**Hand-over after the visit to the savings bank's branch network office**

The bank is state-owned and will tender for a lobby service robot: a wheeled assistant with a chest screen, a banking panel, two short gesturing arms and a head that turns and nods. It greets visitors, reads their cards, prints queue tickets and leads them to a counter, so that staff can stay at their desks. Close to a thousand branches are to be served over six years: 150 robots a year.

What they need:

- Turns on the spot within a 700 mm circle, between queue barriers. Under 1,650 mm tall, so that guards see over it. At most 65 kg, for two people to load.
- 8 hours on a charge at an average 90 W. Their docks are 24 V, with two sprung contacts 92 and 124 mm above the floor and an infrared beacon between them.
- At least 1 m/s on polished stone. Climbs 1 in 12 access ramps, crosses 5 mm thresholds, and stops short of an unguarded downward step on a level floor.
- The bank supplies the 15.6 inch touch display (VESA 100). A 30 N press on it must not rock the robot.
- ISO 7810 ID-1 cards, 58 mm ticket paper, PIN entry, fingerprint and code reading.
- Children will pull the arms. An arm must give way below 15 N at the hand, undamaged.
- Finger gaps at moving parts to ISO 13854: 25 mm.
- A stop button ends all motion but leaves a running transaction alive.
- One clerk changes the battery with the robot standing.

Heated lobbies only, no weather.

The tender is scored largely on price. We need a works cost near €6,500 each, and no more than €60,000 of tooling in all. Processes and suppliers are open.

**Design reasoning**

## What the lobby does to it

I design for 55 kg, which is 540 N.

- **Ramp, 1 in 12 (4.8°):** 540 × sin 4.8° = 45 N along the slope. Pulling away at 1 m/s² adds 55 N, so 100 N in all.
- **Press on the screen:** 30 N at the picture's upper edge, 1,223 mm high, is 37 N m.
- **Energy:** 90 W × 8 h = 720 Wh.
- **Pulled arm:** 15 N at the hand, 245 mm from the shoulder, allows 3.7 N m.

## Turning in 700 mm without losing the floor

| Choice | Taken | Rejected, and why |
|---|---|---|
| Drive wheels | on the centre line | 150 mm off centre: a 630 mm base would sweep 2 × (315 + 150) = 930 mm |
| Springing | drive wheels sprung, four casters rigid | all rigid: the wheels hang free at a ramp's foot; sprung casters: the screen sways at each press |
| Skin | vacuum-formed | injection-moulded: tools for shells 1,017 mm tall would use up the tooling sum |
| Frame | slotted aluminium posts | welded 20 × 20 × 2 steel tube: 4.5 kg of posts, not 1.9, and a welding jig |
| Arm drive | slip clutch | servo fixed to the shaft: 6 N m at stall is 24 N at the hand |

The base is round, 630 mm over its bumper. Casters stand at ±150 by ±192 mm. With their 18 mm trail they touch 174 mm ahead of the axle and 210 mm behind. A ramp's foot then leaves a hollow of 174 × 210 / 384 × tan 4.8° = 8.0 mm under the drive wheels, so the suspension droops 9 mm.

Each 140 mm hub motor hangs in a carrier on two 12 mm rods. Two springs, 62 mm free and 40 fitted, give 2.2 N/mm × 22 = 48 N each. With about 35 N of motor and carrier, each wheel presses with about 132 N. Less the motor's own weight, about 100 N acts 48 mm outboard of the rods. Bushes 59 mm long turn it into about 81 N at each end, and so about 16 N of friction at 0.1, which the springs overcome.

The ramp needs 100 N × 0.07 m / 2 = 3.5 N m per wheel; the motors are rated at 5. Holding takes 1.6 N m, and the spring-applied brakes give 3.

The casters carry the other 276 N. Over a lever of at least 174 mm they resist a press on the screen with 48 N m, against 37.

## Seeing a step in time

Four range sensors look down through the scanner slot, 215 mm high and 22° below level. The front pair meets the floor 500 mm ahead of the casters, outboard of the drive wheels. The brakes give 2 × 3 / 0.07 = 86 N, or 1.6 m/s². From 1 m/s that is 0.32 m, plus 0.06 m while they close. From the top speed of 1.2 m/s it is 0.53 m, or about 0.48 m with the casters' drag. Infrared drop sensors before and behind the drive wheels are the second line.

## A frame that carries, a skin that only covers

Four posts stand on a deck above the base and carry shelves, computers, screen and neck. If they worked as separate cantilevers, a 30 N press on the screen's middle would bend each with 7.5 N × 920 mm = 6.9 N m. On about 720 mm³ that is 10 MPa, and the screen would move about 4 mm; the shelves reduce this. Each shelf screw's tip enters a cross hole in the post, so heights need no measuring.

Formed sheet cannot carry screw bosses. Twenty bonded blocks and legs and four screwed brackets therefore hold the covers. The bonded ones are screwed to chassis or frame first and the skin is glued to them in place, so chassis and frame are the jig. Only the head shells and fascia, full of bosses and pockets, get injection tools. Arms are printed, without tools.

## A neck for cables, and shoulders that slip

The head's cables rise through a 16 mm bore in the neck shaft, so the pan servo stands beside it and drives through 56 and 28 teeth. One servo type serves all four joints.

| Axis | Needs | Has |
|---|---|---|
| Pan | about 0.05 kg m² to 60°/s in 0.1 s: 0.5 N m | 3.6 N m |
| Tilt | about 0.7 N m, estimated | 2 N m |
| Shoulder | 0.3 kg × 9.81 × 0.12 m = 0.35 N m | 2 N m, clutch slips at 3 |

Pan and shoulder each run in two ball bearings. Tilt runs on the servo's horn and one ball bearing. An arm that has slipped finds its zero on its stop.

## Materials and processes at 150 a year

| Pieces | Material | Process |
|---|---|---|
| Chassis plate | steel S235, 5 mm | laser-cut, tapped, coated |
| Bent brackets, trays, shelves, yoke | DC01 or S235 sheet | laser-cut, bent, zinc-plated |
| Deck, top plate, head frame | aluminium 5052 | laser-cut, partly bent |
| Posts | aluminium 6063 profile | sawn, drilled, tapped |
| Wheel carriers | aluminium 6061 | milled |
| Neck, housings, pillars | aluminium 6061 | turned |
| Shoulder shafts, clutch hubs | 42CrMo4 | turned, milled |
| Body and base covers, screen housing | ABS sheet | vacuum-formed, routed; smooth shapes with draft |
| Head shells, fascia | ABS | injection-moulded; even walls, draft |
| Arms, shoulder cover, panel frame | PA12 | powder-printed |
| Bumper | EPDM | compression-moulded |

Motors, casters, battery, computers, readers, sensors, servos and bearings are bought.

## Power, stop and wiring

A 24 V, 35 Ah pack holds 840 Wh. The stop button has two contacts, each opening one of two relays in series. These feed only wheels and servos; the brakes close and the computers stay on. The main loom rises through grommets in deck and shelves. Head cables have slack above the neck.

## Building it and opening it

Casters, suspension, battery and bumper go on the chassis first; then the front base cover, deck and posts, shelves, shoulders and neck; then the front shell with panel and screen, the rear shell and the rear base cover; arms and head last. Hub motors drop out from below.

To change the battery, the clerk removes four screws, pulls the rear cover back with its leads still plugged in, undoes two thumb screws, lifts off the lid and unplugs the pack's two leads. The 5.4 kg pack slides back and is lifted over the bumper.

## Check against the brief

- **Turning circle, 700 mm:** met, 630 mm with the arms down; a full gesture of 30° reaches about 12 mm past the bumper and makes it about 655, and an arm pushed to its stop makes it about 670.
- **Height, 1,650 mm:** met, 1,535.
- **Mass, 65 kg:** 55 estimated; to be weighed.
- **8 hours at 90 W:** met with a new pack, 840 / 90 = 9.3 h. Worn below 720 / 840 = 86% of its capacity, it misses them: a larger pack, or when to renew a worn one, is to be settled with the bank.
- **1 m/s:** met, 1.2.
- **Ramp:** torque and droop suffice. Pulling away at its foot needs a grip of about 0.5; to be tested on stone.
- **5 mm threshold:** the front casters need about 125 N; a grip of 0.5 gives 132. To be tested.
- **Downward step:** 0.38 m from 1 m/s, within the 0.5 m seen; brake closing time, and the grip this takes on stone, 86 / 264 = 0.33, to be tested. At 1.2 m/s it takes 0.48 to 0.53 m, so the speed stays at 1 m/s until that is tested.
- **30 N press:** met, 37 N m against 48.
- **Arm below 15 N:** along its swing, clutch and arm's weight make (3 + 0.35) / 0.245 = 14 N; the clutch's spread is to be tested, and its slipping torque may reach 15 × 0.245 − 0.35 = 3.3 N m at most. Missed for a pull sideways or along the arm, and beyond the stop at 35°, where the arm does not give. A magnet must therefore hold each forearm to its upper arm and let it come off below 15 N in all these directions; its grip while gesturing and the forearm's fall are to be tested. The magnet's pull, and a seat from which the forearm can tip to every side, are still to be worked out; the model has the forearm glued on.
- **ISO 13854:** missed, under the head. Elsewhere neck and arms keep the gaps. On a neck 35 mm shorter, the head on its stops would come within an estimated 13 mm of the screen and 5 mm of the shoulder cover. As it is, its lowest point stays 5 + 35 = 40 mm above the cover, and 40 − 10 = 30 mm above the screen's top edge, which stands 10 mm higher. Arms set 22 mm further in would pass the body at 7 mm and, near their forward stop, the screen's sides at 5 mm; these pass at 29 and 27 mm. But a full nod narrows the gap between the neck's collar and the opening in the head from 37 mm to about 13 in front, and to less beside it. The servos are limited to 18 N at the face and 21 N at the head's sides, but press harder close to the neck. That does not save a finger: the opening must be widened all round, and its shape, clear of cheeks and moulding gates, is still to be worked out. The model doesn't have it yet.
- **Stop button:** wheels and servos lose power and the computers stay on; whether the unpowered tilt servo holds the head still is to be tested.
- **Battery change:** no heavy lift and no special tool; to be tested, since the rear cover's six leads stay plugged in and must be held clear of the pack's way.
- **Display, cards, tickets, PIN, fingerprint, codes:** met, with VESA 100 holes, a 57 mm slot for 54 mm wide cards, a 58 mm printer, a PIN pad and both readers.
- **Dock:** the strips, at 92 and 124 mm, and the receiver between them fit. That it fills the pack isn't shown: a 24 V lithium-ion pack takes about 29 V, and only a fuse and diodes lie between. The bank must name its docks' charging voltage; if that is too low, a step-up charger must go in.
- **Cost and tooling:** not costed; €6,500 a robot and €60,000 of tooling must be checked against suppliers' quotes before release. Formed skins, printed arms, only three injection-moulded pieces and one servo type serve them.

Other weak spots: the bumper yields only a few millimetres, so scanner and sonars must slow the robot first. Full braking comes close to lifting the rear casters. Toppling takes about twice as much, 540 × 0.174 = 94 N m against 48, and by then the drive wheels have lifted too and brake no more. Left open, the 1 mm ring round the scanner would let a spill seep onto the wheel driver, where a short circuit could start a fire. A foam seal, glued on the front base cover, closes that ring; that it touches no turning part of the scanner is to be checked.

design.py (build123d, millimetres) builds the pieces and their assembly, and ends with product, the parts list, where each made piece names the folder of its shop programs. Its other words: bodies: what moves as one, the first standing still; joins: how the copies of a body hold; joints: a tree, each at 0 in the pose drawn; stops: copies that meet at the end of a range; couples: gears, screws, belts and cables; rolls: how it runs on the floor; springs: their two ends; cables: drawn only; order: each copy with the way it comes from, and how far; show: about six seconds of the product at work; along: threaded on before the wire is fixed; yearly: how many are made in a year; spec: the ratings, loads, sizes and flows of such a product; drives: what moves each axis; tools: tool points with their payload. Part 1 of 4:

FILE: design.py
"""Bank lobby service robot: a wheeled base, a framed body with a banking panel and chest screen, two arms and a pan-tilt head."""

import math
import re
from functools import cache

from build123d import *


UP, DOWN, LEFT, RIGHT, FRONT, BACK = (0, 0, 1), (0, 0, -1), (1, 0, 0), (-1, 0, 0), (0, -1, 0), (0, 1, 0)
SIDES = (1, -1)  # the robot's left is +x
CORNERS = [(1, -1), (-1, -1), (1, 1), (-1, 1)]
HALF_TURNS = [Rot(0, 0, 0), Rot(0, 0, 180)]  # left and right drives share their pieces
STANDING, HANGING = (Align.CENTER, Align.CENTER, Align.MIN), (Align.CENTER, Align.CENTER, Align.MAX)
PITCH = {2.5: 0.45, 3: 0.5, 4: 0.7, 5: 0.8, 6: 1.0, 8: 1.25, 16: 1.0, 22: 1.5}
CLEARANCE = {2.5: 2.9, 3: 3.4, 4: 4.5, 5: 5.5, 6: 6.6, 8: 9}
CLINCH_HOLE = {3: 4.2, 4: 5.4}
PILOT, COUNTERSINK, INSERT_HOLE, BOND, WASHER_T = 2.3, 6.8, 5, 0.15, 1.6


def spot(x, y, z, way=UP):
    """The place of a screw's seat or a hole's mouth; its z points out of the work."""
    return Location(Plane((x, y, z), z_dir=way))


def grid(x, y, z, way=UP):
    return [spot(i * x, j * y, z, way) for i, j in CORNERS]


def circle(r, count, z, first=0, way=UP):
    return [spot(r * math.cos(a), r * math.sin(a), z, way) for k in range(count) for a in [math.radians(first + 360 * k / count)]]


def within(frames, places):
    return [frame * place for frame in frames for place in places]


def sunk(places, depth):
    return [place * Pos(0, 0, -depth) for place in places]


def far_side(places, depth):
    """The far mouths of holes through walls of this depth."""
    return [place * Rot(180, 0, 0) for place in sunk(places, depth)]


def facing(x, y, z, way):
    """A frame on an upright wall: z out of it, y up."""
    return Location(Plane((x, y, z), x_dir=Vector(UP).cross(Vector(way)), z_dir=way))


def blend(rows, at):
    """The row at this value of the first column, on curves that pass through the given rows and never overshoot them."""
    rates = [[(v - u) / (b[0] - a[0]) for u, v in zip(a, b)] for a, b in zip(rows, rows[1:])]
    slopes = [rates[0], *([2 * p * q / (p + q) if p * q > 0 else 0 for p, q in zip(a, b)] for a, b in zip(rates, rates[1:])), rates[-1]]
    k = max(0, min(len(rows) - 2, sum(row[0] <= at for row in rows) - 1))
    h = rows[k + 1][0] - rows[k][0]
    t = min(max((at - rows[k][0]) / h, 0), 1)
    past = at - rows[k][0] - t * h
    return [(1 + 2 * t) * (1 - t) ** 2 * a + t * (1 - t) ** 2 * h * p + t * t * (3 - 2 * t) * b + t * t * (t - 1) * h * q + past * (q if t else p)
            for a, b, p, q in zip(rows[k], rows[k + 1], slopes[k], slopes[k + 1])][1:]


def oval(a, b, n, turn):
    """A point of the oval with half widths a and b; n is 2 for an ellipse and 3 for a full one."""
    c, s = math.cos(math.radians(turn)), math.sin(math.radians(turn))
    r = (abs(c) ** n + abs(s) ** n) ** (-1 / n)
    return a * r * c, b * r * s


# ================================================================ sizes: base

CHASSIS_R, CHASSIS_Z, CHASSIS_T = 295, 32, 5
CHASSIS_BREAK = 0.4  # rim, wells and large holes are chamfered by this much on both faces, and tapped holes underneath
CHASSIS_TOP = CHASSIS_Z + CHASSIS_T
BUMPER_R, BUMPER_LOW, BUMPER_BELT, BUMPER_SHOULDER, BUMPER_TOP, BUMPER_WALL = 315, 25, 34, 54, 66, 4
BUMPER_INNER, BUMPER_FLANGE, BUMPER_FLANGE_T, COVER_SLEEVE = 292, 276, 4.6, (7, 4.3, 4)  # the sleeves leave the flange squeezed by 13%
BAND_R, BAND_SECTION, BAND_Z, BAND_TURN = BUMPER_INNER - 1.1, (2, 20), 52, 359.6
COVER_R, COVER_TOP_R, COVER_TOP, COVER_EDGE, COVER_WALL = 299, 291, 163, 18, 2.8
UPSTAND, UPSTAND_TOP, UPSTAND_DRAFT, UPSTAND_ROOT = (268, 206, 13), 196, 3, 5  # a wall round spacer posts and loom keeps hands and spills out of the base
COVER_SLOPE = math.degrees(math.atan((COVER_R - COVER_TOP_R) / (COVER_TOP - BUMPER_TOP)))
SEAM = 0.4  # each half stops this short of the middle plane
BLOCK_T = 10  # bonded mounting blocks
COVER_BLOCKS, COVER_BRACKETS = [[Rot(0, 0, half + turn) for turn in (-70, -20, 20, 70)] for half in (-90, 90)]  # front and rear
COVER_SCREW_R, REAR_COVER_SCREW_Z = 283.5, 86
COVER_SEATS = within(COVER_BLOCKS + COVER_BRACKETS, [spot(COVER_SCREW_R, 0, CHASSIS_Z, DOWN)])


def on_cover(turn, z):
    """A frame on the outside of the base cover, so many degrees round from the front."""
    return Rot(0, 0, turn) * facing(0, -COVER_R + (z - BUMPER_TOP) * math.tan(math.radians(COVER_SLOPE)), z, FRONT) * Rot(-COVER_SLOPE, 0, 0)


REAR_COVER_SEAT = on_cover(90, REAR_COVER_SCREW_Z)

# Sprung hub motors
WHEEL_D, WHEEL_W, WHEEL_X, AXLE_D, AXLE_FLAT, AXLE_END = 140, 45, 222, 12, 5, 152
AXLE_Z, WHEEL_WELL, AXLE_WELL = WHEEL_D / 2, (54, 144, 8), (60, 48, 8)
CARRIER_X, CARRIER_SIZE, ROD_Y, ROD_D, BUSH_D = 174, (32, 104, 30), 36, 12, 16
DROOP, BUMP, SPRING_D, SPRING_WIRE, SPRING_FITTED, SPRING_FREE = 9, 9, 20, 1.8, 40, 62  # the foot of a 5 degree ramp takes 8.4 of droop
CAP_SIZE, AXLE_NOTCH, AXLE_SLOT, BUSH_TOP = (30, 38, 8), (40, AXLE_FLAT - 0.5), AXLE_D + 0.2, 30  # the notch leaves the cap 0.5 to clamp the axle's flat
CARRIER_LOW, CARRIER_TOP = AXLE_Z - CARRIER_SIZE[2] / 2, AXLE_Z + CARRIER_SIZE[2] / 2
SPRING_Z = CARRIER_TOP + 2
ROD_FOOT, ROD_SHOULDER = CARRIER_LOW - DROOP - CHASSIS_TOP, SPRING_Z + SPRING_FITTED - CHASSIS_TOP
RODS = within(HALF_TURNS, [Pos(CARRIER_X, s * ROD_Y, 0) for s in SIDES])
CARRIERS = within(HALF_TURNS, [Pos(CARRIER_X, 0, AXLE_Z)])
HUBS = within(HALF_TURNS, [Location(Plane((WHEEL_X, 0, AXLE_Z), x_dir=DOWN, z_dir=LEFT))])
AXLE_SEATS = [spot(0, s * 12, -AXLE_FLAT - CAP_SIZE[2], DOWN) for s in SIDES]
AXLE_TAPS = sunk(AXLE_SEATS, CAP_SIZE[2] + AXLE_FLAT - AXLE_NOTCH[1])
ROD_SPIGOT, ROD_FLATS, ROD_THREAD = 4.5, 16, 14  # the spigot stands in a reamed hole of the chassis, and the flats take a spanner
ROD_PROFILE = [(0, -ROD_SPIGOT), (5.48, -ROD_SPIGOT), (5.98, 0.5 - ROD_SPIGOT), (5.98, 0), (9, 0), (9, ROD_FOOT), (5.95, ROD_FOOT), (5.95, ROD_SHOULDER - 0.5), (5.45, ROD_SHOULDER),
               (3.1, ROD_SHOULDER), (3.1, ROD_SHOULDER + 2.5), (4, ROD_SHOULDER + 2.5), (4, ROD_SHOULDER + 14.3), (3.3, ROD_SHOULDER + 15), (0, ROD_SHOULDER + 15)]
BUSH_PROFILE = [(6, -29), (6.5, -29.5), (7.5, -29.5), (8.02, -28.5), (8.02, 0), (11, 0), (11, 2), (7.6, 2), (7.6, BUSH_TOP - 0.5), (7.1, BUSH_TOP), (6, BUSH_TOP)]
SLEEVE_END = CARRIER_TOP + BUSH_TOP + BUMP - SPRING_Z - SPRING_FITTED
SLEEVE_PROFILE = [(6.05, SLEEVE_END + 0.3), (6.35, SLEEVE_END), (7.6, SLEEVE_END), (7.6, 0), (11, 0), (11, 3), (4.25, 3), (4.25, 0), (6.05, 0)]

# Casters
CASTER_X, CASTER_Y, CASTER_D, CASTER_W, CASTER_TRAIL, CASTER_HEIGHT, CASTER_HOLES, CASTER_WELL = 150, 192, 50, 20, 18, 70, 19, 92
CASTERS = [Pos(i * CASTER_X, j * CASTER_Y, 0) for i, j in CORNERS]
BRIDGES = [place * Rot(0, 0, -i * j * math.degrees(math.atan(CASTER_X / CASTER_Y))) for place, (i, j) in zip(CASTERS, CORNERS)]
BRIDGE_T, BRIDGE_W, BRIDGE_SPAN, BRIDGE_LENGTH = 3, 56, 98, 140
BRIDGE_SEATS, CASTER_SEATS = grid(63, 18, CHASSIS_TOP + BRIDGE_T), grid(CASTER_HOLES, CASTER_HOLES, CASTER_HEIGHT - 2.5, DOWN)

# Battery and wheel driver
BATTERY_SIZE, BATTERY_Y, BATTERY_PLAY, TRAY_T, LID_SIZE, LID_T = (170, 260, 92), 30, 0.2, 1.5, (202, 40, 22), 2  # a lid's width, top and leg
PAD_SIZE, PAD_SQUEEZE, PILLAR_X, PILLAR_Y, PILLAR_D = (160, 20, 6), 2, 92, 108, 12
BATTERY_Z, BATTERY_END = CHASSIS_TOP + TRAY_T, BATTERY_SIZE[1] / 2 + BATTERY_PLAY
PILLAR_LENGTH = BATTERY_SIZE[2] + PAD_SIZE[2] - PAD_SQUEEZE
LID_Z, PILLARS = BATTERY_Z + PILLAR_LENGTH, within([Pos(0, BATTERY_Y, 0)], grid(PILLAR_X, PILLAR_Y, BATTERY_Z))
LIDS, LID_SEATS = within([Pos(0, BATTERY_Y, 0)], HALF_TURNS[::-1]), sunk(PILLARS, -PILLAR_LENGTH - LID_T)
DRIVER, DRIVER_SIZE, DRIVER_SEATS = Pos(0, -182, CHASSIS_TOP), (97, 146, 31), grid(30, 68, 3)
DROP_R, DROP_TURN = 268, 61  # one drop sensor before and one behind each drive wheel, outboard of the casters
DROP_SENSORS = [Rot(0, 0, 90 + j * (90 - i * DROP_TURN)) * Pos(0, -DROP_R, CHASSIS_TOP) for i, j in CORNERS]
DROP_SEATS = [spot(s * 15, 0, 2) for s in SIDES]
SPACER_X, SPACER_Y, SPACER_D, POST_THREAD = 121, 90, 20, 15

# Scanner in the slot, sonars, charging contacts
SCANNER_Y, SCANNER_D, SCANNER_Z, SCANNER_TOP = -213, 76, 146, 196
SCANNER_HOLE = SCANNER_D + 2
SCANNER_SEAL = (SCANNER_D + 12, SCANNER_D - 1, 3)  # a foam ring on the cover, squeezed by 0.5 all round, keeps spills off the wheel driver
SCANNER_SEATS = within([Pos(0, SCANNER_Y, 0)], circle(22, 3, SCANNER_Z - 2, 90, DOWN))
SCANNER_FOOT_SEATS = within([Pos(0, SCANNER_Y, 0)], grid(67, 24, CHASSIS_TOP + 2))
SONAR_EYE, SONAR_PITCH, SONAR_SCREWS, BASE_SONAR_Z = 12.5, 23, 48, 85
SONAR_EYES = [spot(s * SONAR_PITCH / 2, 0, 5) for s in SIDES]
SONAR_SEATS = [spot(s * SONAR_SCREWS / 2, 0, -0.7) for s in SIDES]
BASE_SONARS = [on_cover(turn, BASE_SONAR_Z) * Pos(0, 0, -0.8) for turn in (-45, 0, 45)]
REAR_SONARS = [on_cover(s * 150, BASE_SONAR_Z) * Pos(0, 0, -0.8) for s in SIDES]
CHARGER, CHARGER_SIZE, STRIP_SIZE, STRIP_PITCH = facing(0, 307, 108, BACK), (120, 56), (100, 12, 3), 32  # the dock's sprung contacts reach over the bumper
DOCK_EYE, DOCK_HOLE = (20, 12, 9), 13  # the receiver between the strips, and the way of its plug
STRIPS = [Pos(0, s * STRIP_PITCH / 2, 0) for s in SIDES]
STRIP_SEATS = [spot(s * 42, 0, STRIP_SIZE[2]) for s in SIDES]
POWER_SWITCH = on_cover(125, 108)
SLACK_X, SLACK_Y, SLACK_W, SLACK_PITCH = 76, 170, 35, 5  # the service loops of the rear cover's leads: their turn, first run, width and spacing

# ================================================================ sizes: frame

DECK_Z, DECK_T, DECK_R = 204, 4, 254  # its rim backs the skirt's hem
POST_X, POST_Y, POST_W, TOP_Z, TOP_T = 110, 50, 20, 1194, 6
DECK_TOP, POST_FACE, POST_SIDE, NECK_Z = DECK_Z + DECK_T, POST_Y + POST_W / 2, POST_X + POST_W / 2, TOP_Z + TOP_T
SLOT_SECTION = [(3.1, 10), (3.1, 8.2), (5.5, 8.2), (5.5, 6.6), (2.8, 3.9)]  # half of a slot 6 of the 20 x 20 profile
LOOM_Y, LOOM_SLOT = 36, (150, 30)
POST_ENDS, POST_TAP = [spot(0, 0, 0, DOWN), spot(0, 0, TOP_Z - DECK_TOP)], 13  # the thread ends short of the uppermost cross hole
POST_HOLE = 5.2  # the tip of each slot nut's screw enters a cross hole of the post, which sets its height

# Both boards stand on the deck, inside the skirt
STANDOFF, BOARD_T, POWER_BOARD_SIZE, CONTROLLER_SIZE, BOARD_MARGIN, BOARD_CORNER = 10, 1.6, (160, 110), (160, 90), 5, 3
POWER_BOARD, CONTROLLER = Pos(0, 121, DECK_Z + STANDOFF), Pos(172, 0, DECK_Z + STANDOFF) * Rot(0, 0, 90)
POWER_PLUGS = {"battery": (64, 33), "wheels": (-45, 33), "charger": (26, -8), "converter 1": (-42, -49), "converter 2": (-60, -49),
               "servos": (-60, -2), "stop": (4, -20), "controller": (-18, -20), "switch": (61, -20)}
CONTROLLER_PLUGS = {
    **{name: (11.5 * (k - 5.5), y) for y, row in (
        (38, ("left sonar", "right sonar", "drop 1", "drop 2", "bumper", "wheels", "battery", "dock", "drop 3", "drop 4", "right rear sonar", "left rear sonar")),
        (-38, ("floor 1", "floor 2", "round sonar", "right skirt sonar", "left skirt sonar", "front sonar", "left strip", "right strip", "lamp 1", "lamp 2", "floor 4", "floor 3")))
       for k, name in enumerate(row)},
    "power": (73, 12), "left brake": (73, -10), "right brake": (73, -22), "computer": (-73, 0)}


def board_holes(size):
    x, y = (side / 2 - BOARD_MARGIN for side in size)
    return grid(x, y, BOARD_T) + [spot(0, s * y, BOARD_T) for s in SIDES if size == POWER_BOARD_SIZE]


BOARD_SEATS = within([POWER_BOARD], board_holes(POWER_BOARD_SIZE)) + within([CONTROLLER], board_holes(CONTROLLER_SIZE))

# Four range sensors look out through the scanner slot and meet the floor 500 ahead of the casters, outboard of the drive wheels;
# from 1.2 m/s the brakes stop the robot in 480
HOOD_X, HOOD_Y, HOOD_TURN, HOOD_SIZE, EYE_Z, EYE_DIP, BEAM_SLOT = 108, 165, 16, (30, 46, 14), 7, 22, (12, 38, 23)  # the slot's width, length and middle
HOODS = [Pos(i * HOOD_X, j * HOOD_Y, DECK_TOP) * Rot(0, 0, 90 - j * (90 + i * HOOD_TURN)) for i, j in CORNERS]
EYE, EYE_SCREW_X = Pos(0, 0, EYE_Z) * Rot(-90 - EYE_DIP, 0, 0), 10.5
EYE_SEATS, HOOD_SEATS = [spot(s * EYE_SCREW_X, 0, -2, DOWN) for s in SIDES], [spot(s * EYE_SCREW_X, 18, -DECK_T, DOWN) for s in SIDES]

SHELF_T, SHELF_FLANGE, SHELF_SCREW = 2, 34, 17
SKIRT_SHELF_Z, BODY_SHELF_Z = 490, (715, 1010)
SKIRT_MOUNT_X, BODY_MOUNT_X = 160, 146
SHELVES = [(SKIRT_SHELF_Z, SKIRT_MOUNT_X), *[(z, BODY_MOUNT_X) for z in BODY_SHELF_Z]]
MOUNT_Y, MOUNT_FOOT = POST_FACE + SHELF_T, 10
SHELF_SEATS = [spot(s * POST_X, j * MOUNT_Y, -j * SHELF_SCREW, (0, j, 0)) for s, j in CORNERS]
CONVERTERS, CONVERTER_SEATS = [Pos(s * 52, -22, SKIRT_SHELF_Z + SHELF_T / 2) for s in SIDES], [spot(s * 36, 0, 3) for s in SIDES]
TRAY_SIZE, MAIN_BOARD, BANK_BOARD = (2 * POST_SIDE, 224), (170, 170), (146, 102)
MAIN_HOLES = [spot(x, y, BOARD_T) for x, y in ((-78.65, 74.84), (78.83, 51.98), (-78.65, -80.1), (78.83, -80.1))]  # mini-ITX holes C, F, H and J
BANK_HOLES = grid(139.7 / 2, 95.25 / 2, BOARD_T)  # 3.5 inch board
MAIN_TRAY, BANK_TRAY = facing(0, -POST_FACE - TRAY_T, 340, BACK), facing(0, POST_FACE, 863, BACK)
TRAY_SEATS, HATCH_HOLES = grid(POST_X, 95, TRAY_T), grid(64, 92, TRAY_T)
FAN_PLATE, FAN_SIZE, FAN_X = facing(0, POST_FACE, 385, BACK), (80, 80, 25), 46
FANS, FAN_SEATS, FAN_PLATE_SEATS = [Pos(s * FAN_X, 0, 2) for s in SIDES], grid(35.75, 35.75, FAN_SIZE[2]), grid(POST_X, 30, 2)  # 80 mm fan: holes on a 71.5 square

# ================================================================ sizes: body skin

# height, half width, half depth, fullness; the back mirrors the front
TORSO = [(198, 266, 266, 2), (236, 244, 244, 2), (308, 218, 215, 2), (380, 204, 197, 2.1), (500, 190, 170, 2.4), (600, 179, 151, 2.7), (690, 173, 140, 3),
         (1030, 173, 140, 3), (1100, 170, 126, 3), (1170, 161, 106, 3), (1215, 144, 88, 3)]
HEM_Z, SHELL_TOP = TORSO[0][0], TORSO[-1][0]
SHELL_WALL, SHELL_DRAFT = 2.9, 2  # what forming leaves of 4 mm sheet, and the draft at the seam
CAP = [(SHELL_TOP + 0.6, 0), (1222, 4), (1228, 10), (1233, 19), (1236, 31)]  # height and inset of the shoulder cover
CAP_WALL, CAP_SEATS = 2.5, grid(70, 32, NECK_Z + 4)
SCOOP = [(-165, 495), (-188, 335), (-282, 190)]  # floor of the scoop in the skirt, y and z
SCOOP_FLAT, SCOOP_AXIS, SCOOP_STEP = 35, -25, 30  # half of the floor's flat middle, y about which it curves away, slope of the step round it
SCOOP_Z, SCOOP_TURN = (335, 119), (40, 7)  # middle and half height; half angle, and by how much it narrows at the top
ROUND_SONAR_Z, ROUND_SONAR_D, ROUND_SONAR_SEATS = 360, 23, circle(25, 3, -0.1, 90)
GRILLE_Z, GRILLE_HOLE = 597, 3
GRILLE = [(8.2 * k * math.sin(a), GRILLE_Z + 8.2 * k * math.cos(a)) for k in range(5) for i in range(max(1, 6 * k)) for a in [2 * math.pi * i / max(1, 6 * k)]]
SKIRT_SONAR_Z, SKIRT_SONAR_TURN = 521, 41
LIGHT_Z, LIGHT_W, LIGHT_CUTTER = (395, 500, 600, 690, 850), 15, 40
LIGHT_PLAY = (0.1, 0.6)  # in the front shell, to which it is bonded, and in the rear one
LIGHT_PATH = [(blend(TORSO, z)[0] + 13, z) for z in LIGHT_Z]
SHAFT_HOLE, ACCESS_HOLE = 16, 10
SEAM_TAB_Z, SEAM_TAB = 300, (35, 14, 0.3)  # bonded length, tongue behind the rear shell, and its play
HATCH_Z, HATCH_SIZE, HATCH_CORNER = BANK_TRAY.position.Z, (200, 230), 25
VENT_SLOT = (66, 6)
FAN_VENTS = [(s * FAN_X, FAN_PLATE.position.Z + 12 * k) for s in SIDES for k in range(-3, 4)]
HATCH_VENTS = [(s * 40, HATCH_Z + 12 * k) for s in SIDES for k in range(-2, 3)]
STOP_BUTTON, STOP_HOLE = facing(0, TORSO[6][2], 1012, BACK), 22.3  # IEC 60947-5-1 mounting hole


def torso_skin(z, turn):
    a, b, n = blend(TORSO, z)
    x, y = oval(a, b, n, turn)
    return Vector(x * (1 - y / a * math.tan(math.radians(SHELL_DRAFT)) * math.exp(-(y / 60) ** 2)), -y, z)


def torso_normal(z, turn):
    return (torso_skin(z + 1, turn) - torso_skin(z - 1, turn)).cross(torso_skin(z, turn + 0.1) - torso_skin(z, turn - 0.1)).normalized()


def torso_point(z, turn, depth=0.0):
    """A point at this depth under the front half of the skin, so many degrees round from the left seam."""
    normal = torso_normal(z, turn)
    level = Vector(normal.X, normal.Y)
    return torso_skin(z, turn) - level * (depth / level.dot(level))


def on_torso(z, turn, chord):
    """A frame on a level chord of the skin."""
    step = 0.1 * chord / (torso_skin(z, turn + 0.1) - torso_skin(z, turn - 0.1)).length
    a, b, normal = torso_skin(z, turn + step), torso_skin(z, turn - step), torso_normal(z, turn)
    along = (b - a).normalized()
    return Location(Plane((a + b) / 2, x_dir=along, z_dir=normal - along * normal.dot(along)))


SKIRT_SONARS = [on_torso(SKIRT_SONAR_Z, turn, SONAR_SCREWS) for turn in (SKIRT_SONAR_TURN, 180 - SKIRT_SONAR_TURN)]
SCOOP_SLOPE = math.atan((SCOOP[0][0] - SCOOP[1][0]) / (SCOOP[0][1] - SCOOP[1][1]))
ROUND_SONAR = facing(0, SCOOP[1][0] + (ROUND_SONAR_Z - SCOOP[1][1]) * math.tan(SCOOP_SLOPE), ROUND_SONAR_Z, FRONT) * Rot(-math.degrees(SCOOP_SLOPE), 0, 0)
SPEAKER, SPEAKER_SEATS = on_torso(GRILLE_Z, 90, 2) * Pos(0, 0, -16), circle(42, 4, -2, 45, DOWN)

# ================================================================ sizes: banking panel and chest screen

PANEL_W, PANEL_LOW, PANEL_TOP, PANEL_CORNERS, PANEL_GAP, FASCIA_Y, FASCIA_WALL = 274, 737, 1040, (55, 20), 2.5, -124, 2.5
PANEL_Z, PANEL_H = (PANEL_LOW + PANEL_TOP) / 2, PANEL_TOP - PANEL_LOW
FRAME_T = 4.5
FASCIA_FILLET = FASCIA_WALL / 2  # where two walls meet
FASCIA_RECESS = [(-146, 1025), (FASCIA_Y, 1017), (FASCIA_Y, 769), (-146, 757)]
PANEL_SEATS = [spot(s * 129, -112, z, FRONT) for s in SIDES for z in (876, 1004)]
PRINTER_FACE, SCAN_FACE, CARD_SLOT, TAP_FIELD, FINGER_FACE, LENS_D = (94, 104), (55, 21), (57, 3), (78, 48), (19, 9), 11  # the slot takes ISO 7810 ID-1 cards
PIN_POCKET, PIN_SLOPE, PIN_PAD = (14, 116, 901, 1013, 55), 30, (76, 50, 5)  # x from and to, z from and to, depth
FINGER_POCKET = (79, 109, 807, 858, 20)
PANEL_LAMPS = [facing(x, FASCIA_Y + FASCIA_WALL + 1, z, FRONT) for x, z in ((-19, 815), (94, 797))]
DEPTH_Z, DEPTH_EYES, DEPTH_MICS = 722, [(-21, 10), (2, 10), (12, 5), (25, 10)], 73
EAR_Z, EAR_T = -10, 2  # where the units' ears lie behind their frames
BOSS_FLOOR = 1.7  # the units' bosses are cored into the fascia's wall, clear of their screws' points
# frame, then body (width, height, depth) and ears
UNITS = {
    "Ticket printer": (facing(-58, FASCIA_Y, 961, FRONT), (*PRINTER_FACE, 52), [(-53, -30), (53, 30), (-53, 30), (53, -30)]),
    "Contactless reader": (facing(2, FASCIA_Y, 875, FRONT), (78, 44, 16), [(-45, 0), (45, 0)]),
    "Code scanner": (facing(-68, FASCIA_Y, 820, FRONT), (58, 24, 34), [(0, -18), (0, 18)]),
    "Card reader": (facing(0, FASCIA_Y, 823, FRONT), (64, 10, 90), [(20, -11), (-20, 11)]),
    "Fingerprint reader": (facing(94, FASCIA_Y + FINGER_POCKET[4], 812, FRONT), (26, 20, 26), [(-8, 16), (8, 16)]),
    "Panel camera": (facing(0, FASCIA_Y, 777, FRONT), (22, 16, 24), [(-17, 3), (17, 3)]),
    "Depth camera": (facing(0, -130, DEPTH_Z, FRONT), (130, 24, 38), [(-DEPTH_MICS, 0), (DEPTH_MICS, 0)]),
}
FASCIA_UNITS = list(UNITS)[:-1]
PIN_PAD_PLACE = Pos((PIN_POCKET[0] + PIN_POCKET[1]) / 2, FASCIA_Y, PIN_POCKET[2]) * Rot(PIN_SLOPE, 0, 0) * Pos(0, 33, 0)
PIN_SEATS, PIN_PORT = [spot(s * 28, 0, -FASCIA_WALL, DOWN) for s in SIDES], 14


def unit_seats(*names):
    return [UNITS[name][0] * spot(x, y, EAR_Z - EAR_T, DOWN) for name in names for x, y in UNITS[name][2]]


SCREEN_LEAN, SCREEN_SIZE, SCREEN_CORNER, SCREEN_WALL, SCREEN_DRAFT, PICTURE, BEZEL_T = 12, (366, 242, 28), 9, 2.5, 4, (344, 194), 2  # the active area of a 15.6 inch panel
SCREEN = facing(0, -186, 1128, FRONT) * Rot(-SCREEN_LEAN, 0, 0)  # it stands off so far that the chin clears it in every pose
SCREEN_BRACKET_W, SCREEN_BRACKET_Z, SCREEN_PORT = 130, (1064, 1188), (50, 26)
VESA_SEATS = grid(50, 50, -SCREEN_SIZE[2] - 2, DOWN)  # VESA 100
SCREEN_BRACKET_SEATS = [spot(s * POST_X, -POST_FACE - 2, z, FRONT) for s in SIDES for z in (SCREEN_BRACKET_Z[0] + 20, SCREEN_BRACKET_Z[1] - 20)]
SCREEN_WEB_H, SCREEN_LIPS = 126, ((53, 90 - SCREEN_LEAN), (33, 90))  # length and bend of the upper and the lower lip
SCREEN_WINDOW, SCREEN_WINDOW_Z = (SCREEN_BRACKET_W + 10, SCREEN_WEB_H + 10, 6), 1119

# ================================================================ sizes: servos, arms, neck and head

SERVO_SIZE, SERVO_END, HORN_D, HORN_H, HORN_HOLE = (36, 60, 38), 15, 24, 5, 26
SERVO_TAPS, HORN_TAPS = [spot(s * 14, y, 0) for y in (11, -41) for s in SIDES], circle(9, 4, HORN_H, 45)
SHOULDER_Z, ARM_SCREW_X, SHAFT_END, SHOULDER_RANGE = 1170, 210, 222, (-15, 30)

SHOULDER_PLATE_T, SHOULDER_SET, SHOULDER_SPAN, SHOULDER_PLATE_Y = 3, 23, 72, (-55, 23)  # a hat section sets the servo in between the posts
SHOULDER_X = POST_SIDE - SHOULDER_SET
SHOULDERS = within(HALF_TURNS, [facing(SHOULDER_X, 0, SHOULDER_Z, LEFT)])
SHOULDER_PLATE_SEATS = [spot(s * POST_Y, y, SHOULDER_SET + SHOULDER_PLATE_T) for s in SIDES for y in (8, -42)]
SHOULDER_HOUSING_SEATS, SHOULDER_PILOT = circle(19.5, 4, SHOULDER_PLATE_T + 5.5), 27
SHOULDER_BEARING_Z, SHOULDER_STOP_Z, SHOULDER_TIP = (21, 45), 36, SHAFT_END - SHOULDER_X  # 6900, 10 x 22 x 6
SHOULDER_SHAFT_PROFILE = [(0, 8.5), (3.5, 8.5), (4, 9), (4, 19), (4.7, 19), (5, 20), (5, 27), (6.3, 27), (6.3, 29), (10, 29), (10, 43), (6.3, 43), (6.3, 45), (5, 45), (5, 52),
                          (4.95, 52.5), (4.95, SHOULDER_TIP - 1), (4, SHOULDER_TIP), (0, SHOULDER_TIP)]
SHOULDER_HOUSING_PROFILE = [(12.4, 0.5), (13.1, 0.5), (13.45, 1), (13.45, 3), (23.5, 3), (23.5, 8.5), (16, 8.5), (16, 52.5), (15.5, 53), (9.5, 53), (9.5, 51),
                            (11.01, 51), (11.01, 21), (11.5, 21), (11.5, 19.9), (11.01, 19.9), (11.01, 15), (12.4, 12)]
SHOULDER_STOP_SEAT, STOP_WINDOW, STOP_WINDOW_TURN = spot(0, -9, SHOULDER_STOP_Z, FRONT), 10, 32  # the head of an M5 screw ends the swing at 35 degrees each way
STOP_WINDOW_ENDS = [Rot(0, 0, s * STOP_WINDOW_TURN) * spot(0, -16, SHOULDER_STOP_Z, FRONT) for s in SIDES]
CLUTCH_RING, CLUTCH_GRIP, DOG_SLOT = (8, 9.5, 10), 0.04, (4.7, 3)  # the heads of the horn's screws are the dogs
CLUTCH_PROFILE = [(4.75, 5.3), (11.5, 5.3), (12, 5.8), (12, 11), (8, 11), (8, 18.9), (5.25, 18.9), (4.75, 18.4)]

# height, centre x and y, half thickness, half breadth; the arms pass body and screen with more than 25 between
ARM = [(954, 233, -115, 7, 10), (959, 233, -112, 15, 21), (968, 233, -107, 20, 30), (985, 233, -96, 24, 38), (1020, 233, -70, 25, 41), (1070, 232, -38, 24, 40),
       (1120, 225, -14, 24, 42), (1170, 214, -1, 24, 43), (1192, 210, 0, 21, 38), (1206, 207, 0, 15, 27), (1213, 206, 0, 7, 12)]
ARM_WALL, ARM_FULLNESS, ELBOW_Z, ELBOW_BEND, ELBOW_GAP, SPIGOT = 2.4, 2.4, 1053, 28, 0.8, (17, 25, 9)
ARM_SEATS = [spot(s * ARM_SCREW_X, 11, SHOULDER_Z, BACK) for s in SIDES]

NECK_BEARINGS, NECK_TOP, NECK_BORE = (NECK_Z, NECK_Z + 33), 1285, 16  # 6805, 25 x 37 x 7
NECK_HOUSING_PROFILE = [(19, 0), (36, 0), (36, 5), (23, 5), (23, 41.5), (22.5, 42), (17, 42), (17, 40), (18.5, 40), (18.5, 0.5)]
NECK_SPACER_PROFILE = [(16.8, 7), (18.1, 7), (18.4, 7.3), (18.4, 32.7), (18.1, 33), (16.8, 33)]
INNER_SPACER_PROFILE = [(12.55, 7), (14.2, 7), (14.2, 17), (16.6, 17), (16.6, 23), (14.2, 23), (14.2, 33), (13.05, 33), (12.55, 32.5)]  # it backs the upper inner ring while the shaft is pressed in
NECK_SHAFT_PROFILE = [(NECK_BORE / 2, -32.5), (NECK_BORE / 2 + 0.5, -33), (11.98, -33), (12.48, -32.5), (12.48, -29.3), (11.95, -29.3), (11.95, -28), (12.48, -28), (12.48, -0.5),
                      (12.5, 0), (12.5, 7), (12.3, 8), (12.3, 32), (12.5, 33), (12.5, 40), (14, 40), (14, 79), (28, 79), (28, 85), (NECK_BORE / 2 + 1, 85), (NECK_BORE / 2, 84)]
NECK_SEATS, NECK_FLAT = circle(31.5, 4, NECK_Z + 5, 45), (11.7, -27, -19)
GEAR_MODULE, GEAR_TEETH, PINION_TEETH, BACKLASH, GEAR_Z, GEAR_W = 1, 56, 28, 0.1, NECK_Z - 18, 8
GEAR_PROFILE = [(12.5, -9.5), (13, -10), (18.5, -10), (19, -9.5), (19, 0), (29, 0), (29, GEAR_W), (14, GEAR_W), (14, 18), (12.5, 18)]
PINION_PROFILE = [(0, -4), (HORN_D / 2, -4), (HORN_D / 2, 0), (15, 0), (15, GEAR_W), (0, GEAR_W)]
PAN_Y = GEAR_MODULE * (GEAR_TEETH + PINION_TEETH) / 2
PAN_SERVO = Pos(0, PAN_Y, GEAR_Z - 4 - HORN_H) * Rot(0, 0, 180)
PAN_BRACKET_SEATS = [spot(s * 33, y, TOP_Z - 2, DOWN) for s in SIDES for y in (45, 70)]
PAN_RANGE, PAN_OVERRUN, TILT_RANGE, TILT_OVERRUN = 45, 3, 15, 1.5  # the hard stops lie so far past the ranges
STOP_R, STOP_D, STOP_HOLE_D, STOP_PLAY = 22.5, 6, 5.98, 0.3
COLLAR_D, COLLAR_Z, COLLAR_FLOOR = 86, (1229, 1319), 3
TILT_Z, YOKE_X, YOKE_T, YOKE_W, YOKE_Z = 1370, 29, 3, 42, NECK_TOP + COLLAR_FLOOR
COLLAR_PROFILE = [(COLLAR_D / 2 - 2, COLLAR_Z[0]), (COLLAR_D / 2, COLLAR_Z[0]), (COLLAR_D / 2, COLLAR_Z[1] - 0.5), (COLLAR_D / 2 - 0.5, COLLAR_Z[1]), (COLLAR_D / 2 - 2, COLLAR_Z[1]),
                  (COLLAR_D / 2 - 2, YOKE_Z), (11, YOKE_Z), (11, NECK_TOP), (COLLAR_D / 2 - 2, NECK_TOP)]
YOKE_SEATS = grid(18, 12, YOKE_Z + YOKE_T)
TILT_SERVO, CHEEK_X, CHEEK_T, CHEEK_Z, CHEEK_BACK = facing(YOKE_X, 0, TILT_Z, LEFT), YOKE_X + HORN_H, 2, (1348, 1447), 112
TILT_BEARING = facing(-CHEEK_X - CHEEK_T, 0, TILT_Z, RIGHT)  # 688, 8 x 16 x 5
TILT_HOUSING_PROFILE = [(8.3, 0), (19, 0), (19, 5), (11, 5), (11, 7), (6.75, 7), (6.75, 5), (8, 5), (8, 0.3)]
TILT_PIN_PROFILE = [(2.25, -4), (3.5, -4), (4, -3.5), (4, 5), (5.2, 5), (5.2, 8), (2.25, 8)]
TILT_HOUSING_SEATS, TILT_STOP_R, TILT_STOP_D = circle(15, 3, -CHEEK_T, -90, DOWN), 45, 8.5  # the head of an M5 screw is the stop
TILT_PIN_SEAT, TILT_STOP_SEAT = TILT_BEARING * Pos(0, 0, 8), spot(-YOKE_X - YOKE_T, 0, TILT_Z + TILT_STOP_R, RIGHT)

HEAD_Z, HEAD_A, HEAD_B, HEAD_FULLNESS = 1413, 170, 116, 2.9  # on its stops the head stays more than 25 above screen and shoulder cover
HEAD_WALL, HEAD_DRAFT, HEAD_FILLET = 2.5, 2, 1.5
HEAD_FRONT = (110, 143, 4, 7)  # depth from the seam, depth at which the curve would close, its fullness, drop of the centre
HEAD_REAR = (134, 139, 2.6, 0)
FACE_Y, FACE_Z, VISOR, VISOR_T, FACE_PICTURE = -HEAD_FRONT[0], HEAD_Z - HEAD_FRONT[3], (146, 95, 3), 2, (217, 136)
FACE_DISPLAY, FACE_CAMERA_Z = (229, 149, 10), 1490
VISOR_SLIT_X, VISOR_SLIT = 25, (2.5, 14)
FACE_FLOOR = FACE_Y + VISOR_T + HEAD_WALL
DISPLAY_PAD, DISPLAY_SQUEEZE, DISPLAY_PAD_X = (8, 110, 3), 1, 109.5  # two foam strips press on the face display's rim
FACE_BOSS_H = FACE_DISPLAY[2] + DISPLAY_PAD[2] - DISPLAY_SQUEEZE
FACE_PLATE_Y = FACE_FLOOR + FACE_BOSS_H
FACE_SEATS = [spot(i * 124, FACE_PLATE_Y + 2, FACE_Z + j * 36, BACK) for i, j in CORNERS]
FACE_CAMERA_SEATS = [spot(s * 12, FACE_PLATE_Y + 2, FACE_CAMERA_Z, BACK) for s in SIDES]
CHEEK_SEATS = [spot(s * 47, FACE_PLATE_Y + 2 + CHEEK_T, z, BACK) for s in SIDES for z in (1357, 1431)]
HEAD_SEATS = [spot(s * 22, CHEEK_BACK + HEAD_WALL, z, BACK) for s in SIDES for z in (1391, 1435)]
NECK_OPENING, SHUT_OFF = (50, 80), 5  # its sides meet the seam at this angle, at which the mould's halves shut on each other
HEAD_GATE_X, GATE_POCKET = 56, (14, 0.6)  # each shell is gated on its rim beside the neck, and a pocket in the other's rim takes the vestige
CROWN_D, CROWN_Z, CROWN_TOP = 84, 1508, 1535
CROWN_PROP = (8, 32, CROWN_Z - 2.3)  # tongues of the cheeks that take a hand's weight on the crown
CROWN_SEATS, MIC_SEATS = [spot(s * 36, 0, CROWN_Z - 2, DOWN) for s in SIDES], [spot(0, s * 22, CROWN_Z - 2, DOWN) for s in SIDES]
MIC_R, MIC_Z, MIC_GASKET, MIC_SQUEEZE, MIC_WAY = 22, 20, (52, 36, 3), 1, 18  # a foam ring seals each microphone to its own port
MICS = circle(MIC_R, 6, MIC_Z)

# ================================================================ fasteners: standard and places
# Screws in metal threads that have no locknut go in with medium threadlocker.
# Those that touch ABS, or an insert in it, go in dry and have a nylon patch instead.

FRAME_SEATS = [*within([Pos(0, 0, z) for z, _ in SHELVES], SHELF_SEATS), *within([FAN_PLATE], FAN_PLATE_SEATS), *SCREEN_BRACKET_SEATS]
TRAY_MOUNTS = within([MAIN_TRAY], far_side(TRAY_SEATS, TRAY_T)) + within([BANK_TRAY], TRAY_SEATS)
COMPUTER_SEATS = [*within([MAIN_TRAY * Pos(0, 0, STANDOFF)], MAIN_HOLES), *within([BANK_TRAY * Pos(0, 0, STANDOFF)], BANK_HOLES)]
FRONT_MOUNTS = [spot(s * x, -POST_FACE, z + SHELF_SCREW, BACK) for z, x in SHELVES for s in SIDES]
REAR_MOUNTS = [spot(s * x, MOUNT_Y + MOUNT_FOOT, z - SHELF_SCREW, BACK) for z, x in SHELVES for s in SIDES]
HATCH_SEATS = within([BANK_TRAY], sunk(HATCH_HOLES, -MOUNT_FOOT))
FASTENERS = {
    "Bridge screw": ("ISO7380 M5x8", within(BRIDGES, BRIDGE_SEATS)),
    "Caster screw": ("ISO7380 M5x12", within(BRIDGES, CASTER_SEATS)),
    "Caster nut": ("ISO10511 M5", within(BRIDGES, far_side(CASTER_SEATS, 2.5 + BRIDGE_T))),
    "Rod washer": ("ISO7089 M8", within(RODS, [spot(0, 0, CHASSIS_Z, DOWN)])),
    "Rod screw": ("ISO7380 M8x12", within(RODS, [spot(0, 0, CHASSIS_Z - WASHER_T, DOWN)])),
    "Rod nut": ("ISO10511 M8", within(RODS, [spot(0, 0, SPRING_Z + SPRING_FITTED + 3)])),
    "Axle screw": ("ISO4762 M6x20", within(CARRIERS, AXLE_SEATS)),
    "Pillar screw": ("ISO7380 M5x16", far_side(PILLARS, TRAY_T + CHASSIS_T)),
    "Lid screw": ("ISO7380 M5x10", LID_SEATS[:2]),
    "Standoff": ("STANDOFF M3x10", sunk(BOARD_SEATS + COMPUTER_SEATS, BOARD_T + STANDOFF)),
    "Board screw": ("ISO7045 M3x6", BOARD_SEATS),
    "Driver screw": ("ISO4762 M4x8", within([DRIVER], DRIVER_SEATS)),
    "Drop sensor screw": ("ISO7045 M3x6", within(DROP_SENSORS, DROP_SEATS)),
    "Floor sensor screw": ("TAPPING 2.9x9.5", within(within(HOODS, [EYE]), EYE_SEATS)),
    "Hood screw": ("TAPPING 2.9x9.5", within(HOODS, HOOD_SEATS)),
    "Scanner screw": ("ISO7045 M3x6", SCANNER_SEATS),
    "Scanner bracket screw": ("ISO7380 M4x6", SCANNER_FOOT_SEATS),
    "Spacer screw": ("ISO7380 M6x16", grid(SPACER_X, SPACER_Y, CHASSIS_Z, DOWN)),
    "Cover insert": ("INSERT M4x8", sunk(COVER_SEATS[:4], CHASSIS_T + COVER_SLEEVE[2])),
    "Cover screw": ("ISO7380 M4x16", COVER_SEATS),
    "Rear cover screw": ("ISO7380 M4x12", within(COVER_BRACKETS, [REAR_COVER_SEAT])),
    "Base sonar screw": ("ISO10642 M3x8", within(BASE_SONARS, SONAR_SEATS)),
    "Rear sonar screw": ("ISO10642 M3x8", within(REAR_SONARS, SONAR_SEATS)),
    "Strip insert": ("INSERT M3x5", within(within([CHARGER], STRIPS), sunk(STRIP_SEATS, STRIP_SIZE[2]))),
    "Strip screw": ("ISO10642 M3x8", within(within([CHARGER], STRIPS), STRIP_SEATS)),
    "Deck screw": ("ISO7380 M6x16", grid(SPACER_X, SPACER_Y, DECK_TOP)),
    "Post foot screw": ("ISO7380 M5x16", grid(POST_X, POST_Y, DECK_Z, DOWN)),
    "Post top screw": ("ISO7380 M5x16", grid(POST_X, POST_Y, NECK_Z)),
    "Frame screw": ("ISO7380 M5x10", FRAME_SEATS),
    "Tray screw": ("ISO7380 M5x10", TRAY_MOUNTS),
    "Computer screw": ("ISO7045 M3x6", COMPUTER_SEATS),
    "Converter nut": ("CLINCH M4", within(CONVERTERS, far_side(CONVERTER_SEATS, 3 + SHELF_T))),
    "Converter screw": ("ISO7380 M4x8", within(CONVERTERS, CONVERTER_SEATS)),
    "Fan nut": ("CLINCH M4", within(within([FAN_PLATE], FANS), far_side(FAN_SEATS, FAN_SIZE[2] + 2))),
    "Fan screw": ("ISO4762 M4x30", within(within([FAN_PLATE], FANS), FAN_SEATS)),
    "Shell insert": ("INSERT M4x8", sunk(FRONT_MOUNTS, SHELF_T)),
    "Front shell screw": ("ISO4762 M4x10", FRONT_MOUNTS),
    "Shelf nut": ("CLINCH M4", far_side(REAR_MOUNTS, MOUNT_FOOT + SHELF_T)),
    "Rear shell screw": ("ISO4762 M4x16", REAR_MOUNTS),
    "Hatch nut": ("CLINCH M3", far_side(HATCH_SEATS, MOUNT_FOOT + TRAY_T)),
    "Hatch screw": ("ISO4762 M3x16", HATCH_SEATS),
    "Skirt sonar screw": ("ISO10642 M3x8", within(SKIRT_SONARS, SONAR_SEATS) + within([ROUND_SONAR], ROUND_SONAR_SEATS)),
    "Speaker screw": ("TAPPING 2.9x9.5", within([SPEAKER], SPEAKER_SEATS)),
    "Depth camera screw": ("TAPPING 2.9x9.5", unit_seats("Depth camera")),
    "Unit screw": ("TAPPING 2.9x9.5", unit_seats(*FASCIA_UNITS)),
    "PIN pad screw": ("ISO7045 M3x6", within([PIN_PAD_PLACE], PIN_SEATS)),
    "Panel insert": ("INSERT M3x5", sunk(PANEL_SEATS, 4)),
    "Panel screw": ("ISO4762 M3x8", PANEL_SEATS),
    "VESA screw": ("ISO4762 M4x10", within([SCREEN], VESA_SEATS)),
    "Shoulder servo screw": ("ISO10642 M3x8", within(SHOULDERS, sunk(SERVO_TAPS, -SHOULDER_PLATE_T))),
    "Shoulder horn screw": ("ISO4762 M2.5x4", within(SHOULDERS, HORN_TAPS)),
    "Shoulder stop screw": ("ISO4762 M5x10", within(SHOULDERS, [SHOULDER_STOP_SEAT])),
    "Shoulder housing screw": ("ISO4762 M3x8", within(SHOULDERS, SHOULDER_HOUSING_SEATS)),
    "Shoulder plate screw": ("ISO7380 M5x12", within(SHOULDERS, SHOULDER_PLATE_SEATS)),
    "Arm screw": ("ISO4762 M4x20", ARM_SEATS),
    "Neck screw": ("ISO4762 M4x12", NECK_SEATS),
    "Gear set screw": ("ISO4026 M5x6", [spot(0, -NECK_FLAT[0] - 6, GEAR_Z - 5, FRONT)]),
    "Pan servo screw": ("ISO7380 M3x6", within([PAN_SERVO], sunk(SERVO_TAPS, -2))),
    "Pinion screw": ("ISO4762 M2.5x16", within([PAN_SERVO], sunk(HORN_TAPS, -4 - GEAR_W))),
    "Pan bracket screw": ("ISO7380 M4x8", PAN_BRACKET_SEATS),

    "Cover cap screw": ("ISO4762 M4x10", CAP_SEATS),
    "Yoke screw": ("ISO4762 M4x12", YOKE_SEATS),
    "Tilt servo screw": ("ISO10642 M3x8", within([TILT_SERVO], sunk(SERVO_TAPS, -YOKE_T))),
    "Tilt horn screw": ("ISO4762 M2.5x6", within([TILT_SERVO], sunk(HORN_TAPS, -CHEEK_T))),
    "Tilt housing screw": ("ISO10642 M3x6", within([TILT_BEARING], TILT_HOUSING_SEATS)),
    "Tilt pin screw": ("ISO4762 M4x20", [TILT_PIN_SEAT]),
    "Tilt pin nut": ("ISO10511 M4", [spot(-YOKE_X, 0, TILT_Z, LEFT)]),
    "Tilt stop screw": ("ISO4762 M5x10", [TILT_STOP_SEAT]),
    "Tilt stop nut": ("ISO10511 M5", far_side([TILT_STOP_SEAT], YOKE_T)),
    "Face camera screw": ("ISO7045 M3x6", FACE_CAMERA_SEATS),
    "Microphone screw": ("ISO7045 M3x6", MIC_SEATS),
    "Face screw": ("TAPPING 2.9x9.5", FACE_SEATS),
    "Crown screw": ("TAPPING 2.9x9.5", CROWN_SEATS),
    "Face plate nut": ("CLINCH M3", far_side(CHEEK_SEATS, CHEEK_T + 2)),
    "Cheek screw": ("ISO4762 M3x6", CHEEK_SEATS),
    "Cheek nut": ("CLINCH M3", far_side(HEAD_SEATS, HEAD_WALL + CHEEK_T)),
    "Head screw": ("ISO4762 M3x6", HEAD_SEATS),
}
SLOT_NUTS = [facing(*(seat * Pos(0, 0, -thick)).position, Plane(seat).z_dir) for name, thick in (("Frame screw", 2), ("Tray screw", TRAY_T), ("Shoulder plate screw", SHOULDER_PLATE_T))
             for seat in FASTENERS[name][1]]
POST_HOLES = [spot(POST_W / 2 * along_x, POST_W / 2 * (1 - along_x), z, LEFT if along_x else BACK)
              for z, along_x in sorted({(round(nut.position.Z) - DECK_TOP, round(abs(Plane(nut).z_dir.X))) for nut in SLOT_NUTS})]


def seats(name):
    return FASTENERS[name][1]


# ================================================================ features that many pieces share

def bore(places, d, depth, mode=Mode.SUBTRACT):
    """Round holes, or with Mode.ADD bosses, from each place down its axis."""
    with Locations(*places):
        Cylinder(d / 2, depth, align=HANGING, mode=mode)


def tapered(places, d, depth, widen, mode=Mode.ADD):
    """Bosses and pins with one degree of draft, from each place down its axis."""
    with Locations(*places):
        Cone(d / 2 + widen * depth * math.tan(math.radians(1)), d / 2, depth, align=HANGING, mode=mode)


def clear(places, size, depth):
    bore(places, CLEARANCE[size], depth)


def clinch_holes(places, size, depth):
    bore(places, CLINCH_HOLE[size], depth)


def countersink(places, depth):
    """Seats of M3 countersunk screws, open above."""
    r, mouth = CLEARANCE[3] / 2, COUNTERSINK / 2
    seat = Solid.revolve(outline([(0, -depth), (r, -depth), (r, r - mouth), (mouth + 2, 2), (0, 2)], Plane.XZ), 360, Axis.Z)
    add([place * seat for place in places], mode=Mode.SUBTRACT)


def blind_tap(places, size, length):
    """A thread of this length, its core hole three pitches deeper, and the drill's point."""
    core, depth = round(size - PITCH[size] + 0.001, 1), length + 3 * PITCH[size]
    bore(places, size, length)
    bore(places, core, depth)
    with Locations(*sunk(places, depth)):
        Cone(0, core / 2, 0.3 * core, align=HANGING, mode=Mode.SUBTRACT)


def brick(x0, x1, y0, y1, z0, z1, mode=Mode.ADD):
    with Locations(((x0 + x1) / 2, (y0 + y1) / 2, (z0 + z1) / 2)):
        Box(abs(x1 - x0), abs(y1 - y0), abs(z1 - z0), mode=mode)


def slab(width, height, corner, z0, z1, at=Pos(), mode=Mode.ADD):
    """A rounded rectangle in the frame at, from z0 to z1."""
    with BuildSketch(Plane(at * Pos(0, 0, z0))) as outline:
        RectangleRounded(width, height, corner) if corner < min(width, height) / 2 else SlotOverall(max(width, height), min(width, height), rotation=90 * (height > width))
    extrude(outline.sketch, z1 - z0, Plane(at).z_dir, mode=mode)


def outline(points, plane=Plane.XY):
    return Face(Wire.make_polygon([plane.from_local_coords(p) for p in points]))


def turned(profile):
    """A half section (radius, z) revolved about z."""
    revolve(outline(profile, Plane.XZ), Axis.Z)


def offset_line(points, by):
    """An open line moved to its left, with mitred corners."""
    ways = [(Vector(b) - Vector(a)).normalized() for a, b in zip(points, points[1:])]
    normals = [Vector(-w.Y, w.X) for w in ways]
    return [Vector(p) + (m + n) * (by / (1 + m.dot(n))) for p, m, n in zip(points, [normals[0], *normals], [*normals, normals[-1]])]


def folded(points, t, plane):
    """The section of sheet that lies to the left of the line, bent with an inner radius of one thickness."""
    near, far = [Vector(p) for p in points], offset_line(points, t)
    section = outline(near + far[::-1])
    for k in range(1, len(points) - 1):
        to_left = (near[k] - near[k - 1]).cross(near[k + 1] - near[k]).Z > 0
        for corner, radius in ((near[k], 2 * t if to_left else t), (far[k], t if to_left else 2 * t)):
            section = section.fillet_2d(radius, [section.vertices().sort_by_distance(corner)[0]])
    return plane * section


def hat(half_length, half_span, low, high, t, plane, half_top=None):
    """A hat section by its underside."""
    half_top = half_top or half_span
    return folded([(-half_length, low), (-half_span, low), (-half_top, high), (half_top, high), (half_span, low), (half_length, low)], t, plane)


def oval_wire(a, b, n, plane, x=0.0, y=0.0):
    return plane * Wire([Edge.make_spline([Vector(oval(a, b, n, 10 * k)) + Vector(x, y) for k in range(36)], periodic=True, parameters=list(range(37)))])


def tooth_outline(teeth):
    """Involute teeth of 20 degrees, the first on +x."""
    pitch = GEAR_MODULE * teeth / 2
    base, tip, root = pitch * math.cos(math.radians(20)), pitch + GEAR_MODULE, pitch - 1.25 * GEAR_MODULE
    involute = lambda r: math.sqrt(max(r * r - base * base, 0)) / base - math.acos(min(base / r, 1))
    half = lambda r: (math.pi * GEAR_MODULE / 2 - BACKLASH) / (2 * pitch) + involute(pitch) - involute(r)
    flank = lambda k, side: [Vector(r * math.cos(a), r * math.sin(a)) for r in (root, (root + tip) / 2, tip) for a in [2 * math.pi * k / teeth + side * half(r)]]
    edges = []
    for k in range(teeth):
        rising, falling = flank(k, -1), flank(k, 1)[::-1]
        edges += [Edge.make_three_point_arc(*rising), Edge.make_line(rising[-1], falling[0]), Edge.make_three_point_arc(*falling), Edge.make_line(falling[-1], flank(k + 1, -1)[0])]
    return Face(Wire(edges))


def stop_arc(radius, middle, half_angle):
    """The way of a stop's centre."""
    return Edge.make_circle(radius, start_angle=middle - half_angle, end_angle=middle + half_angle)


def tapped_post(d, length, thread):
    with BuildPart() as post:
        Cylinder(d / 2, length, align=STANDING)
        chamfer(post.edges().filter_by(GeomType.CIRCLE), 0.5)
        blind_tap([spot(0, 0, 0, DOWN), spot(0, 0, length)], thread, POST_THREAD)
    return post.part


# ================================================================ base

def make_chassis_plate():
    with BuildPart() as plate:
        bore([spot(0, 0, CHASSIS_TOP)], 2 * CHASSIS_R, CHASSIS_T, Mode.ADD)
        for side in SIDES:
            slab(*WHEEL_WELL, CHASSIS_Z, CHASSIS_TOP, Pos(side * WHEEL_X, 0), Mode.SUBTRACT)
            slab(*AXLE_WELL, CHASSIS_Z, CHASSIS_TOP, Pos(side * CARRIER_X, 0), Mode.SUBTRACT)  # the motor drops out with its axle
        slab(12, 60, 6, CHASSIS_Z, CHASSIS_TOP, Pos(0, -CHASSIS_R), Mode.SUBTRACT)  # way of the bumper's lead
        bore(within(CASTERS, [spot(0, 0, CHASSIS_TOP)]), CASTER_WELL, CHASSIS_T)
        bore(DROP_SENSORS, 12, CHASSIS_T)
        bore(seats("Rod washer"), ROD_D, CHASSIS_T)
        for name, size in (("Spacer screw", 6), ("Pillar screw", 5), ("Cover screw", 4)):
            clear(seats(name), size, CHASSIS_T)
        for name, size in CHASSIS_TAPS:
            bore(seats(name), size, 10)
    return plate.part


CHASSIS_TAPS = [("Bridge screw", 5), ("Driver screw", 4), ("Scanner bracket screw", 4), ("Drop sensor screw", 3)]


def make_caster_bridge():
    with BuildPart() as bridge:
        extrude(hat(BRIDGE_LENGTH / 2, BRIDGE_SPAN / 2, CHASSIS_TOP, CASTER_HEIGHT, BRIDGE_T, Plane.XZ), BRIDGE_W / 2, both=True)
        clear(BRIDGE_SEATS, 5, BRIDGE_T)
        clear(CASTER_SEATS, 5, 8)
    return bridge.part


def make_guide_rod():
    with BuildPart() as rod:
        turned(ROD_PROFILE)
        for side in SIDES:
            brick(side * ROD_FLATS / 2, side * ROD_FLATS, -10, 10, 0, ROD_FOOT, Mode.SUBTRACT)
        blind_tap([spot(0, 0, -ROD_SPIGOT, DOWN)], 8, ROD_THREAD)
    return rod.part


def make_wheel_carrier():
    width, length, height = CARRIER_SIZE
    with BuildPart() as carrier:
        slab(width, length, 8, -height / 2, height / 2)
        bushes = [spot(0, s * ROD_Y, height / 2) for s in SIDES]
        bore(bushes, BUSH_D, height)
        bore([spot(width / 2, 0, 0, LEFT)], AXLE_D, width)
        brick(-width, width, -AXLE_NOTCH[0] / 2, AXLE_NOTCH[0] / 2, -height, -AXLE_NOTCH[1], Mode.SUBTRACT)
        brick(-width, width, -AXLE_SLOT / 2, AXLE_SLOT / 2, -height, 0, Mode.SUBTRACT)
        bore(AXLE_TAPS, 6, height)
        with Locations(*bushes):
            Cone(BUSH_D / 2 - 0.5, BUSH_D / 2 + 0.5, 1, align=HANGING, mode=Mode.SUBTRACT)
    return carrier.part


def make_axle_cap():
    with BuildPart() as cap:
        slab(*CAP_SIZE[:2], 4, -AXLE_FLAT - CAP_SIZE[2], -AXLE_FLAT)
        clear(AXLE_SEATS, 6, CAP_SIZE[2])
    return cap.part


def make_guide_bush():
    """It slides on its rod with lithium grease."""
    with BuildPart() as bush:
        turned(BUSH_PROFILE)
    return bush.part


def make_spring_sleeve():
    with BuildPart() as sleeve:
        turned(SLEEVE_PROFILE)
    return sleeve.part


def make_wheel_spring():
    with BuildPart() as spring:
        Cylinder(SPRING_D / 2, SPRING_FITTED, align=STANDING)
        Cylinder(SPRING_D / 2 - SPRING_WIRE, SPRING_FITTED, align=STANDING, mode=Mode.SUBTRACT)
    return spring.part


def make_battery_tray():
    front = BATTERY_Y - BATTERY_END - 2 * TRAY_T
    with BuildPart() as tray:
        extrude(folded([(front, CHASSIS_TOP + 25), (front, CHASSIS_TOP), (BATTERY_Y + BATTERY_END, CHASSIS_TOP)], TRAY_T, Plane.YZ), LID_SIZE[0] / 2, both=True)
        clear(PILLARS, 5, TRAY_T)
    return tray.part


def make_battery_pillar():
    return tapped_post(PILLAR_D, PILLAR_LENGTH, 5)


def make_battery_lid():
    """An angle over each end of the battery. With the rear cover off, two thumb screws free the rear one, and the battery slides out between its pillars."""
    width, top, leg = LID_SIZE
    with BuildPart() as lid:
        extrude(folded([(BATTERY_END - top, LID_Z), (BATTERY_END, LID_Z), (BATTERY_END, LID_Z - leg)], LID_T, Plane.YZ), width / 2, both=True)
        clear([spot(s * PILLAR_X, PILLAR_Y, LID_Z + LID_T) for s in SIDES], 5, LID_T)
    return lid.part
